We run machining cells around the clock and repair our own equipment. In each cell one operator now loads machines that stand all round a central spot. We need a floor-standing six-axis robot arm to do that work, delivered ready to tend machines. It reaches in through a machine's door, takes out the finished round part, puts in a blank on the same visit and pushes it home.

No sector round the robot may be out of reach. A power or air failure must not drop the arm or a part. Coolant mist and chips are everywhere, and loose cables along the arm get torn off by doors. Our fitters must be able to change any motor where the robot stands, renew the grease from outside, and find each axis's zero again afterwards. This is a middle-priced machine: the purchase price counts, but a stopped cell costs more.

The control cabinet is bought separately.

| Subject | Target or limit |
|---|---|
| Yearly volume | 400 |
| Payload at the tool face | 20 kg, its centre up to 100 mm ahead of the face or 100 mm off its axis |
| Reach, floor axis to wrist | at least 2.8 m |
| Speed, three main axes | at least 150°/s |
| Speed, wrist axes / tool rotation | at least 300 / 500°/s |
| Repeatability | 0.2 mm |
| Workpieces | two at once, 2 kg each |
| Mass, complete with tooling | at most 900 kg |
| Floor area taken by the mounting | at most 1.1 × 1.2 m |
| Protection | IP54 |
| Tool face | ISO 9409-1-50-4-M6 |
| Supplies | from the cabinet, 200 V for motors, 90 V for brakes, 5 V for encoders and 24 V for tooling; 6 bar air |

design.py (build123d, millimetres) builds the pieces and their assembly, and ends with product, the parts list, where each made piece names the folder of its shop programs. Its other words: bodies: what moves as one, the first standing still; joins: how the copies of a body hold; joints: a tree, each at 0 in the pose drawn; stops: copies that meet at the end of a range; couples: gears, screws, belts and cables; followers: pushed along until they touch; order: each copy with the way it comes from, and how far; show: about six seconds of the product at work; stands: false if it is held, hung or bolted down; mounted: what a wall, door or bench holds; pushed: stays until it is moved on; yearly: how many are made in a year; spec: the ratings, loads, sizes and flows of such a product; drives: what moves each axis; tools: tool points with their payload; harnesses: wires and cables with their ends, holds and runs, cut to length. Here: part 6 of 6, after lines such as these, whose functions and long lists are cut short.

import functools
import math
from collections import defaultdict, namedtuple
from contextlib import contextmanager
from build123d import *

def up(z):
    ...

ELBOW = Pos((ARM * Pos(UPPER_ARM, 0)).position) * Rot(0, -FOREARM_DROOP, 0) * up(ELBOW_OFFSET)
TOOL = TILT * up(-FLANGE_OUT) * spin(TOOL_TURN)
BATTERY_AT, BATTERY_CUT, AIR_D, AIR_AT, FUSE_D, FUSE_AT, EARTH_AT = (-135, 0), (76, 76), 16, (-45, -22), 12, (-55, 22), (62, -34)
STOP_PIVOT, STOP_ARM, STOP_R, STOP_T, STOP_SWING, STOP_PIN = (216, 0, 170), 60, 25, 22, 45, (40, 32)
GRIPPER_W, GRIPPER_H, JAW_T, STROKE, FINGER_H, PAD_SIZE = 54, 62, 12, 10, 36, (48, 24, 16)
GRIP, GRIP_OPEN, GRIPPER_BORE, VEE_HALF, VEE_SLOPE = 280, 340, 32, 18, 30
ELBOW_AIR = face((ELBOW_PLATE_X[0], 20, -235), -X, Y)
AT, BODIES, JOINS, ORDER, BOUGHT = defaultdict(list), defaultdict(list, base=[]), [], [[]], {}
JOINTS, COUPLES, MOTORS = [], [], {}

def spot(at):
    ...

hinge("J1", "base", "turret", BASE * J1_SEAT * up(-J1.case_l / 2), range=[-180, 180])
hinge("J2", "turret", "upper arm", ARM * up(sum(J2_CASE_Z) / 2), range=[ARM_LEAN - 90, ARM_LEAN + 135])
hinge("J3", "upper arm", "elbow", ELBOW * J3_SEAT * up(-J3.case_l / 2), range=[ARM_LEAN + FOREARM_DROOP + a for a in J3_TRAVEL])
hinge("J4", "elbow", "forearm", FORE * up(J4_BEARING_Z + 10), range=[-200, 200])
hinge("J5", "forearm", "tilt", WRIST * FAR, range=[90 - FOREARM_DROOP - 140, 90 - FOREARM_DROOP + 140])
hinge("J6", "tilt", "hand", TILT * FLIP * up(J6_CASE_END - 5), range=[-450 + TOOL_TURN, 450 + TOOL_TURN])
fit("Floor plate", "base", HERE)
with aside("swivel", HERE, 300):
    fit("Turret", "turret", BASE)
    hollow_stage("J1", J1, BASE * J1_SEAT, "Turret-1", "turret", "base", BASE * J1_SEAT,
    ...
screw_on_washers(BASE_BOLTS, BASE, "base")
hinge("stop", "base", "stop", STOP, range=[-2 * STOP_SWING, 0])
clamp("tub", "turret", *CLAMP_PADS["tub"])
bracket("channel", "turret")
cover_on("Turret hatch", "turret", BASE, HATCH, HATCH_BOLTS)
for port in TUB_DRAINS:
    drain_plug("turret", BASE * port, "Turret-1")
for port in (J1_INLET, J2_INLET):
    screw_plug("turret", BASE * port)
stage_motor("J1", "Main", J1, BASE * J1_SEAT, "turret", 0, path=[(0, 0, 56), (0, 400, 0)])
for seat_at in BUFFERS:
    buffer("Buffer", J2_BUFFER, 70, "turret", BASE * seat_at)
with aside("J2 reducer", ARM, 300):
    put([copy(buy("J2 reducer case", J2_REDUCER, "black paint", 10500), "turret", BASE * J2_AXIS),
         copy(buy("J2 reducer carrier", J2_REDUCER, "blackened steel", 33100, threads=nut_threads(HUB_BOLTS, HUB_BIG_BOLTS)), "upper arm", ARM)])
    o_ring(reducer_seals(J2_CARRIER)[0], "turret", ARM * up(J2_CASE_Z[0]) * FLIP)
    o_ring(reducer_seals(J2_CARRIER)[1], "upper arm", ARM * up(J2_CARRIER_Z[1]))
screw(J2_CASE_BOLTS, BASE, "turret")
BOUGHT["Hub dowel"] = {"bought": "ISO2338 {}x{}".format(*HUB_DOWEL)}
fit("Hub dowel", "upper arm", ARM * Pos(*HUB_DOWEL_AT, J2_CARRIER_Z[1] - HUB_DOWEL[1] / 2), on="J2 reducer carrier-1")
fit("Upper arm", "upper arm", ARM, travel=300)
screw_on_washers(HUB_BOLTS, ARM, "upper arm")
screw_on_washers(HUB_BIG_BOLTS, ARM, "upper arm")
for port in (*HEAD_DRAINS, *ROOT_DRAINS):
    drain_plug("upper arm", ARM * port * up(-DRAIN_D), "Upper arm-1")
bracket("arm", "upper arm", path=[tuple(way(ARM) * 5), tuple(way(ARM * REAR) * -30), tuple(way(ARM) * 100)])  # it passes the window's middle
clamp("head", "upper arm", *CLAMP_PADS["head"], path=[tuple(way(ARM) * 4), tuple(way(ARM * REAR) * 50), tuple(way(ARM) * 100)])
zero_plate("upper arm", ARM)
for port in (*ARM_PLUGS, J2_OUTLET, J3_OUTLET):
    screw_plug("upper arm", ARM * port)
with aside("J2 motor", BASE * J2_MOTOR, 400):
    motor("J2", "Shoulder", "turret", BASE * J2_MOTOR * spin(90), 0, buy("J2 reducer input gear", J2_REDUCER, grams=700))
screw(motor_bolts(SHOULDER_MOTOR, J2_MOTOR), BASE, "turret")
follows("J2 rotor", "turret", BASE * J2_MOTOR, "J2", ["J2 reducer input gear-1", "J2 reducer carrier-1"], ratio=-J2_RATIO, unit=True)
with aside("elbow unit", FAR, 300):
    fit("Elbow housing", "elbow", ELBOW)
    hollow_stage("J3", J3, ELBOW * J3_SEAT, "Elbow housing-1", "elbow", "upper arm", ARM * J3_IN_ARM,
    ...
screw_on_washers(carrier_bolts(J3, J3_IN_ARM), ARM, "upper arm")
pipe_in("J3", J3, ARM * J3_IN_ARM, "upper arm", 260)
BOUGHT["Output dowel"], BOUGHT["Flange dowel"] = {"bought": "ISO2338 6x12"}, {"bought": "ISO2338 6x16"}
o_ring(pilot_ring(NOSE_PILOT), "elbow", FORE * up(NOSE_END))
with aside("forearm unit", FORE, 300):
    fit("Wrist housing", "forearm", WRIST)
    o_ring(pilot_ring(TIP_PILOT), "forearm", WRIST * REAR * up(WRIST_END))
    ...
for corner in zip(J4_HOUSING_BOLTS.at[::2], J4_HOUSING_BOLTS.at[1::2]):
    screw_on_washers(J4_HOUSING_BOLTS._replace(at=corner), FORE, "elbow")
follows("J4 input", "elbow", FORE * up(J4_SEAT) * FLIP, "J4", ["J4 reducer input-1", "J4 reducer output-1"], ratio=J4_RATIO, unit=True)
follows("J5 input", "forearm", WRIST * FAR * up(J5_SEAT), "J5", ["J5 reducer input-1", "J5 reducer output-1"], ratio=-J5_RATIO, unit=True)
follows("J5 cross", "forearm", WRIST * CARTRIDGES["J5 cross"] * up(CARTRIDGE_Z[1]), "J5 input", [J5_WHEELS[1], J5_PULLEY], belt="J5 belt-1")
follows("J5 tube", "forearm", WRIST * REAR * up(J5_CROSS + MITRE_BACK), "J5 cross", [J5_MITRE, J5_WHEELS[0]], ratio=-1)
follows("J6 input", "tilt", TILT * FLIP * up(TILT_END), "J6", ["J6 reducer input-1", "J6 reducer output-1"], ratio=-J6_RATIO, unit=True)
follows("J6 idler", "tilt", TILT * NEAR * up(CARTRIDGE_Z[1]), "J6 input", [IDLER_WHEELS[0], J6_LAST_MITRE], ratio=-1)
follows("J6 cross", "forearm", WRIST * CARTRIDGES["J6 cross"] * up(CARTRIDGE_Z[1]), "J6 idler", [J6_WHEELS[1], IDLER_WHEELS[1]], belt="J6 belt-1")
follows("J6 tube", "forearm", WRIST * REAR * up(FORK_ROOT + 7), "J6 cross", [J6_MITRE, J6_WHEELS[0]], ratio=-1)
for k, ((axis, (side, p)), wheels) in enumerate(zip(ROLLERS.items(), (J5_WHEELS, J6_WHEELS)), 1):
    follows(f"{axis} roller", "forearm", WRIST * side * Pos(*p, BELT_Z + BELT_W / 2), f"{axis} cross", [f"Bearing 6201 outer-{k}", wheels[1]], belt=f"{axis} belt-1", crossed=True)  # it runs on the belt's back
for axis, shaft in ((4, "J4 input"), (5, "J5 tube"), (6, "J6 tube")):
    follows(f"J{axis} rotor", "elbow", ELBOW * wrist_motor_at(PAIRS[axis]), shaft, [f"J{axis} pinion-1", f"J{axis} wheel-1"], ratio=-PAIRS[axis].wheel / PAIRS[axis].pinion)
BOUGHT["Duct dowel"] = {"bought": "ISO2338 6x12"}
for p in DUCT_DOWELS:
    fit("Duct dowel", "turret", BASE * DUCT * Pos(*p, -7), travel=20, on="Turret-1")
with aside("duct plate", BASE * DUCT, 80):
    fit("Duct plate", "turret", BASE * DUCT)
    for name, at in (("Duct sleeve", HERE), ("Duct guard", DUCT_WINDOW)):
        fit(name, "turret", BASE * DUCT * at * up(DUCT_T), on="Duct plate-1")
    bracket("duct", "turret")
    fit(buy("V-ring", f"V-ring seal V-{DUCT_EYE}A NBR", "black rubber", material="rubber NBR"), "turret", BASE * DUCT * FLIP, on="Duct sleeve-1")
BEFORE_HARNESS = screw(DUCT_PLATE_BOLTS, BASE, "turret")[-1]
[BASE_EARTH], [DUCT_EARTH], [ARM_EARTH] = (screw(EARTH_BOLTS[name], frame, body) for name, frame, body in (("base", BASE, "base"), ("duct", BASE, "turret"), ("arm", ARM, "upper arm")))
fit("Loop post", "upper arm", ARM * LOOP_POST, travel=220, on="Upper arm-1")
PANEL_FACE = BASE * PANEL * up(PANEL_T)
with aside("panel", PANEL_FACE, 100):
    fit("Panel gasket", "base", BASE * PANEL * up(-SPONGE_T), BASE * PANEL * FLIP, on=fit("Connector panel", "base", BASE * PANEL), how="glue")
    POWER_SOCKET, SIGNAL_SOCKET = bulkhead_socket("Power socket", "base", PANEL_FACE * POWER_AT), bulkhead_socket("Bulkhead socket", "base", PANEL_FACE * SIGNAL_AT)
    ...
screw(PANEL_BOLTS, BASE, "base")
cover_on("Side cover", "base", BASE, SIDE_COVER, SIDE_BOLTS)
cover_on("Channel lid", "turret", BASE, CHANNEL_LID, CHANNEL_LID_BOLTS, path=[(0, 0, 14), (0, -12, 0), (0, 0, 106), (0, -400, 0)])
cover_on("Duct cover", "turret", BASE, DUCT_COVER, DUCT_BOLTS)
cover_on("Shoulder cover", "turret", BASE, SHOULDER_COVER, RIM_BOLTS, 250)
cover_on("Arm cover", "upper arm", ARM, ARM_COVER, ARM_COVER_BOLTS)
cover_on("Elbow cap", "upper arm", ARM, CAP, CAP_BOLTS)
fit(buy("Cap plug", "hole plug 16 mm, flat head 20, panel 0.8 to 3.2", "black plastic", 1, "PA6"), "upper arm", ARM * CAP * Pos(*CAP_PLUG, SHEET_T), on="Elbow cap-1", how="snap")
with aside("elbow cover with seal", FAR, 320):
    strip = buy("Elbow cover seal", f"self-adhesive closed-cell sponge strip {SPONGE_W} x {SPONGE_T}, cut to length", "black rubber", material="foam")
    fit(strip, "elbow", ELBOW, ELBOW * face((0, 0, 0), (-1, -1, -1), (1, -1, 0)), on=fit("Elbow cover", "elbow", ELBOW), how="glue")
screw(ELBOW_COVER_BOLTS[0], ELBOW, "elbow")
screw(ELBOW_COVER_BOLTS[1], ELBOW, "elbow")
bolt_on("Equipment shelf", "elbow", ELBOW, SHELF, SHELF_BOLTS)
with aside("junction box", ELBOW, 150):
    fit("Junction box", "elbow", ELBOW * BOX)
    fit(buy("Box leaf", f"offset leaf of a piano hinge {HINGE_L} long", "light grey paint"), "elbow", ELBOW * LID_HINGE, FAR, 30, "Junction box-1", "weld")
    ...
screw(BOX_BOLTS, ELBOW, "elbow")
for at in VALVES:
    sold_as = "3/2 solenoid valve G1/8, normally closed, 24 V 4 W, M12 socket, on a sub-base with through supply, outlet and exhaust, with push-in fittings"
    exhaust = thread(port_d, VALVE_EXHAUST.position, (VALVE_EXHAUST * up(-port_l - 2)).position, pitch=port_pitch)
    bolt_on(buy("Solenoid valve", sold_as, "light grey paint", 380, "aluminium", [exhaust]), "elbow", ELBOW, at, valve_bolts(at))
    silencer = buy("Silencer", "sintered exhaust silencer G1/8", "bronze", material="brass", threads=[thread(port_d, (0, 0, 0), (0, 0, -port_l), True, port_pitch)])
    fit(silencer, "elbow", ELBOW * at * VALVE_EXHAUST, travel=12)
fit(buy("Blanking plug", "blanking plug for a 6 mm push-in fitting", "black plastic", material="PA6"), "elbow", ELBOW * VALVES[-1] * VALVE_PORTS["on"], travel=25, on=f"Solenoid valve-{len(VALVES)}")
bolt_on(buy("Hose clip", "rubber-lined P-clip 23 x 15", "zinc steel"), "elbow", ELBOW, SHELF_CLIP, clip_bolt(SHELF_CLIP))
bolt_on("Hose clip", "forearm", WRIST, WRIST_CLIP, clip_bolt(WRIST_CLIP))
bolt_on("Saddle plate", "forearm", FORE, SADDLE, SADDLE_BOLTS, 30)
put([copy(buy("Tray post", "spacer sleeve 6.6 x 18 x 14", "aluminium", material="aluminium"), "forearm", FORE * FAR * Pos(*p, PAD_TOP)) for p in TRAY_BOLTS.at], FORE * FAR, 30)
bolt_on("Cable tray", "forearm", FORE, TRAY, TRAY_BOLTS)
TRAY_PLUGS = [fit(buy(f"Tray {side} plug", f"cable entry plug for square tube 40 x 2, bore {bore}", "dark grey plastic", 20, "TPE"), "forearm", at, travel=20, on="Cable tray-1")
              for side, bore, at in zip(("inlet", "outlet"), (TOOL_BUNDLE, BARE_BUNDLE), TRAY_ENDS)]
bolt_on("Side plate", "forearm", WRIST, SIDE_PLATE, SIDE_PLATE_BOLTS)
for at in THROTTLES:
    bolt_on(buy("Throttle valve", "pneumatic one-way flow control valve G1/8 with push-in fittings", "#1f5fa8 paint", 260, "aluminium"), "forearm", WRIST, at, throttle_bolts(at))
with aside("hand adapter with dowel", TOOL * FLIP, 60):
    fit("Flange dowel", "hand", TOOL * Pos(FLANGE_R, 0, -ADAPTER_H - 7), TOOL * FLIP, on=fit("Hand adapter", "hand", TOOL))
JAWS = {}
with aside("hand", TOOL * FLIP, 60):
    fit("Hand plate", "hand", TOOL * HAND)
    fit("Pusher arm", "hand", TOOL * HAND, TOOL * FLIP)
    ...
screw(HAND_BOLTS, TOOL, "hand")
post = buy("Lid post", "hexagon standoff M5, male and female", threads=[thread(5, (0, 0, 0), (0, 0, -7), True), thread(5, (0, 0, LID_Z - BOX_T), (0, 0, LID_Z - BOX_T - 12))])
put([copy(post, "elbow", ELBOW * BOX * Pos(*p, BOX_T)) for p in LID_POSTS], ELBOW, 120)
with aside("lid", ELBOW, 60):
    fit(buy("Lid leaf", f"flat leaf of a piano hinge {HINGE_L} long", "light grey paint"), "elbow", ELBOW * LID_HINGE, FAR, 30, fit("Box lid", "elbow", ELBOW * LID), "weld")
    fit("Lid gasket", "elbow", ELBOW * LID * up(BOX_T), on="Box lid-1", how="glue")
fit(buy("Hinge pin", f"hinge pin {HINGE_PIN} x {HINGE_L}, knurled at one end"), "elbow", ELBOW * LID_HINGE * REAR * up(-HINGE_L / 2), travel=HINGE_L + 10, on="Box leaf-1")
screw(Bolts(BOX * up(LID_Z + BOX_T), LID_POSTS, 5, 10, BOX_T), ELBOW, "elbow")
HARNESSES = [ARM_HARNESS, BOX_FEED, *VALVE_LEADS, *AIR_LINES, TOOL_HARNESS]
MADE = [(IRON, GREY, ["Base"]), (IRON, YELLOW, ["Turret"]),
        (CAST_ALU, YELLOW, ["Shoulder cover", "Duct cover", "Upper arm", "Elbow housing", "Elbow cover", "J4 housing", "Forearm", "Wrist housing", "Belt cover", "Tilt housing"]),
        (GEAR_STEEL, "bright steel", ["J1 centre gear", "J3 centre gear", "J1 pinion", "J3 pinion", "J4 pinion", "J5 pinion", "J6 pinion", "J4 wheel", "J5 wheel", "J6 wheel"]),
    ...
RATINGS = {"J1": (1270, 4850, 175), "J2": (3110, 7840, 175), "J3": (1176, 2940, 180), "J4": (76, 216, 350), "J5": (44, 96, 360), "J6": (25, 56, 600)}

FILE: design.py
product = {
    "name": "Long-reach six-axis industrial robot, 20 kg",
    "yearly": 400,
    "pieces": {**{name: {"folder": name.lower().replace(" ", "_"), "material": material, "finish": finish} for material, finish, names in MADE for name in names}, **BOUGHT},
    "bodies": BODIES,
    "joins": JOINS,
    "joints": JOINTS,
    "couples": COUPLES,
    "followers": [{"joint": "stop", "between": ["Stop sleeve-1", "Stop dog-1"], "pushed": True}],
    "stops": [*({"joint": "stop", "at": end, "between": ["Stop lever-1", "Base-1"]} for end in (0, -2 * STOP_SWING)),
              *({"joint": jaw, "at": end, "between": pair[::-1]} for jaw, pair in JAWS.items() for end in (0, STROKE))],
    "drives": [*({"joint": axis, "by": [MOTORS[axis][2][0], MOTORS[axis][2][3]], "rated": rated, "peak": peak, "speed": speed, "brake": True,
                  **({"with": {"J5": "J4", "J6": "J5"}[axis]} if axis in ("J5", "J6") else {})}  # the J6 motor turns with J4 too
                 for axis, (rated, peak, speed) in RATINGS.items()),
               *({"joint": jaw, "by": pair, "rated": GRIP, "peak": GRIP_OPEN, "speed": 100} for jaw, pair in JAWS.items())],
    "tools": [{"on": "Tool flange-1", "at": spot(TOOL), "payload_kg": 20}],  # the arm's rating; each of these grippers holds a part of 2 kg
    "harnesses": HARNESSES,
    "order": ORDER[0],
    "show": [{"move": {"J2": 55, "J3": 75, "J5": -20}, "seconds": 1.2},
             {"move": {"J1": 60, "J2": 85, "J3": 80, "J5": 5, "J6": 90}, "seconds": 1.2},
             {"move": {jaw: STROKE for jaw in JAWS}, "seconds": 0.4},
             {"move": {"J1": -50, "J2": 50, "J3": 95, "J4": 90, "J5": 60, "J6": -60}, "seconds": 1.7},
             {"move": {jaw: 0 for jaw in JAWS}, "seconds": 0.4},
             {"move": {axis: 0 for axis in RATINGS}, "seconds": 1.5}],
    "stands": False,
    "mounted": ["Floor plate-1"],
    "spec": {"grams": 805000, "volts": 200, "watts": 2500, "ip": 54,  # the body's IP number; wrist and forearm are sealed tight
             "mates": [["Tool flange-1", "PCD 50"]],
             "flows": [{"of": "air", "bar": 6, "in": spot(PANEL_FACE * Pos(*AIR_AT, 20)), "out": spot(ELBOW * ELBOW_AIR * up(20)), "bore": 4}]},
}
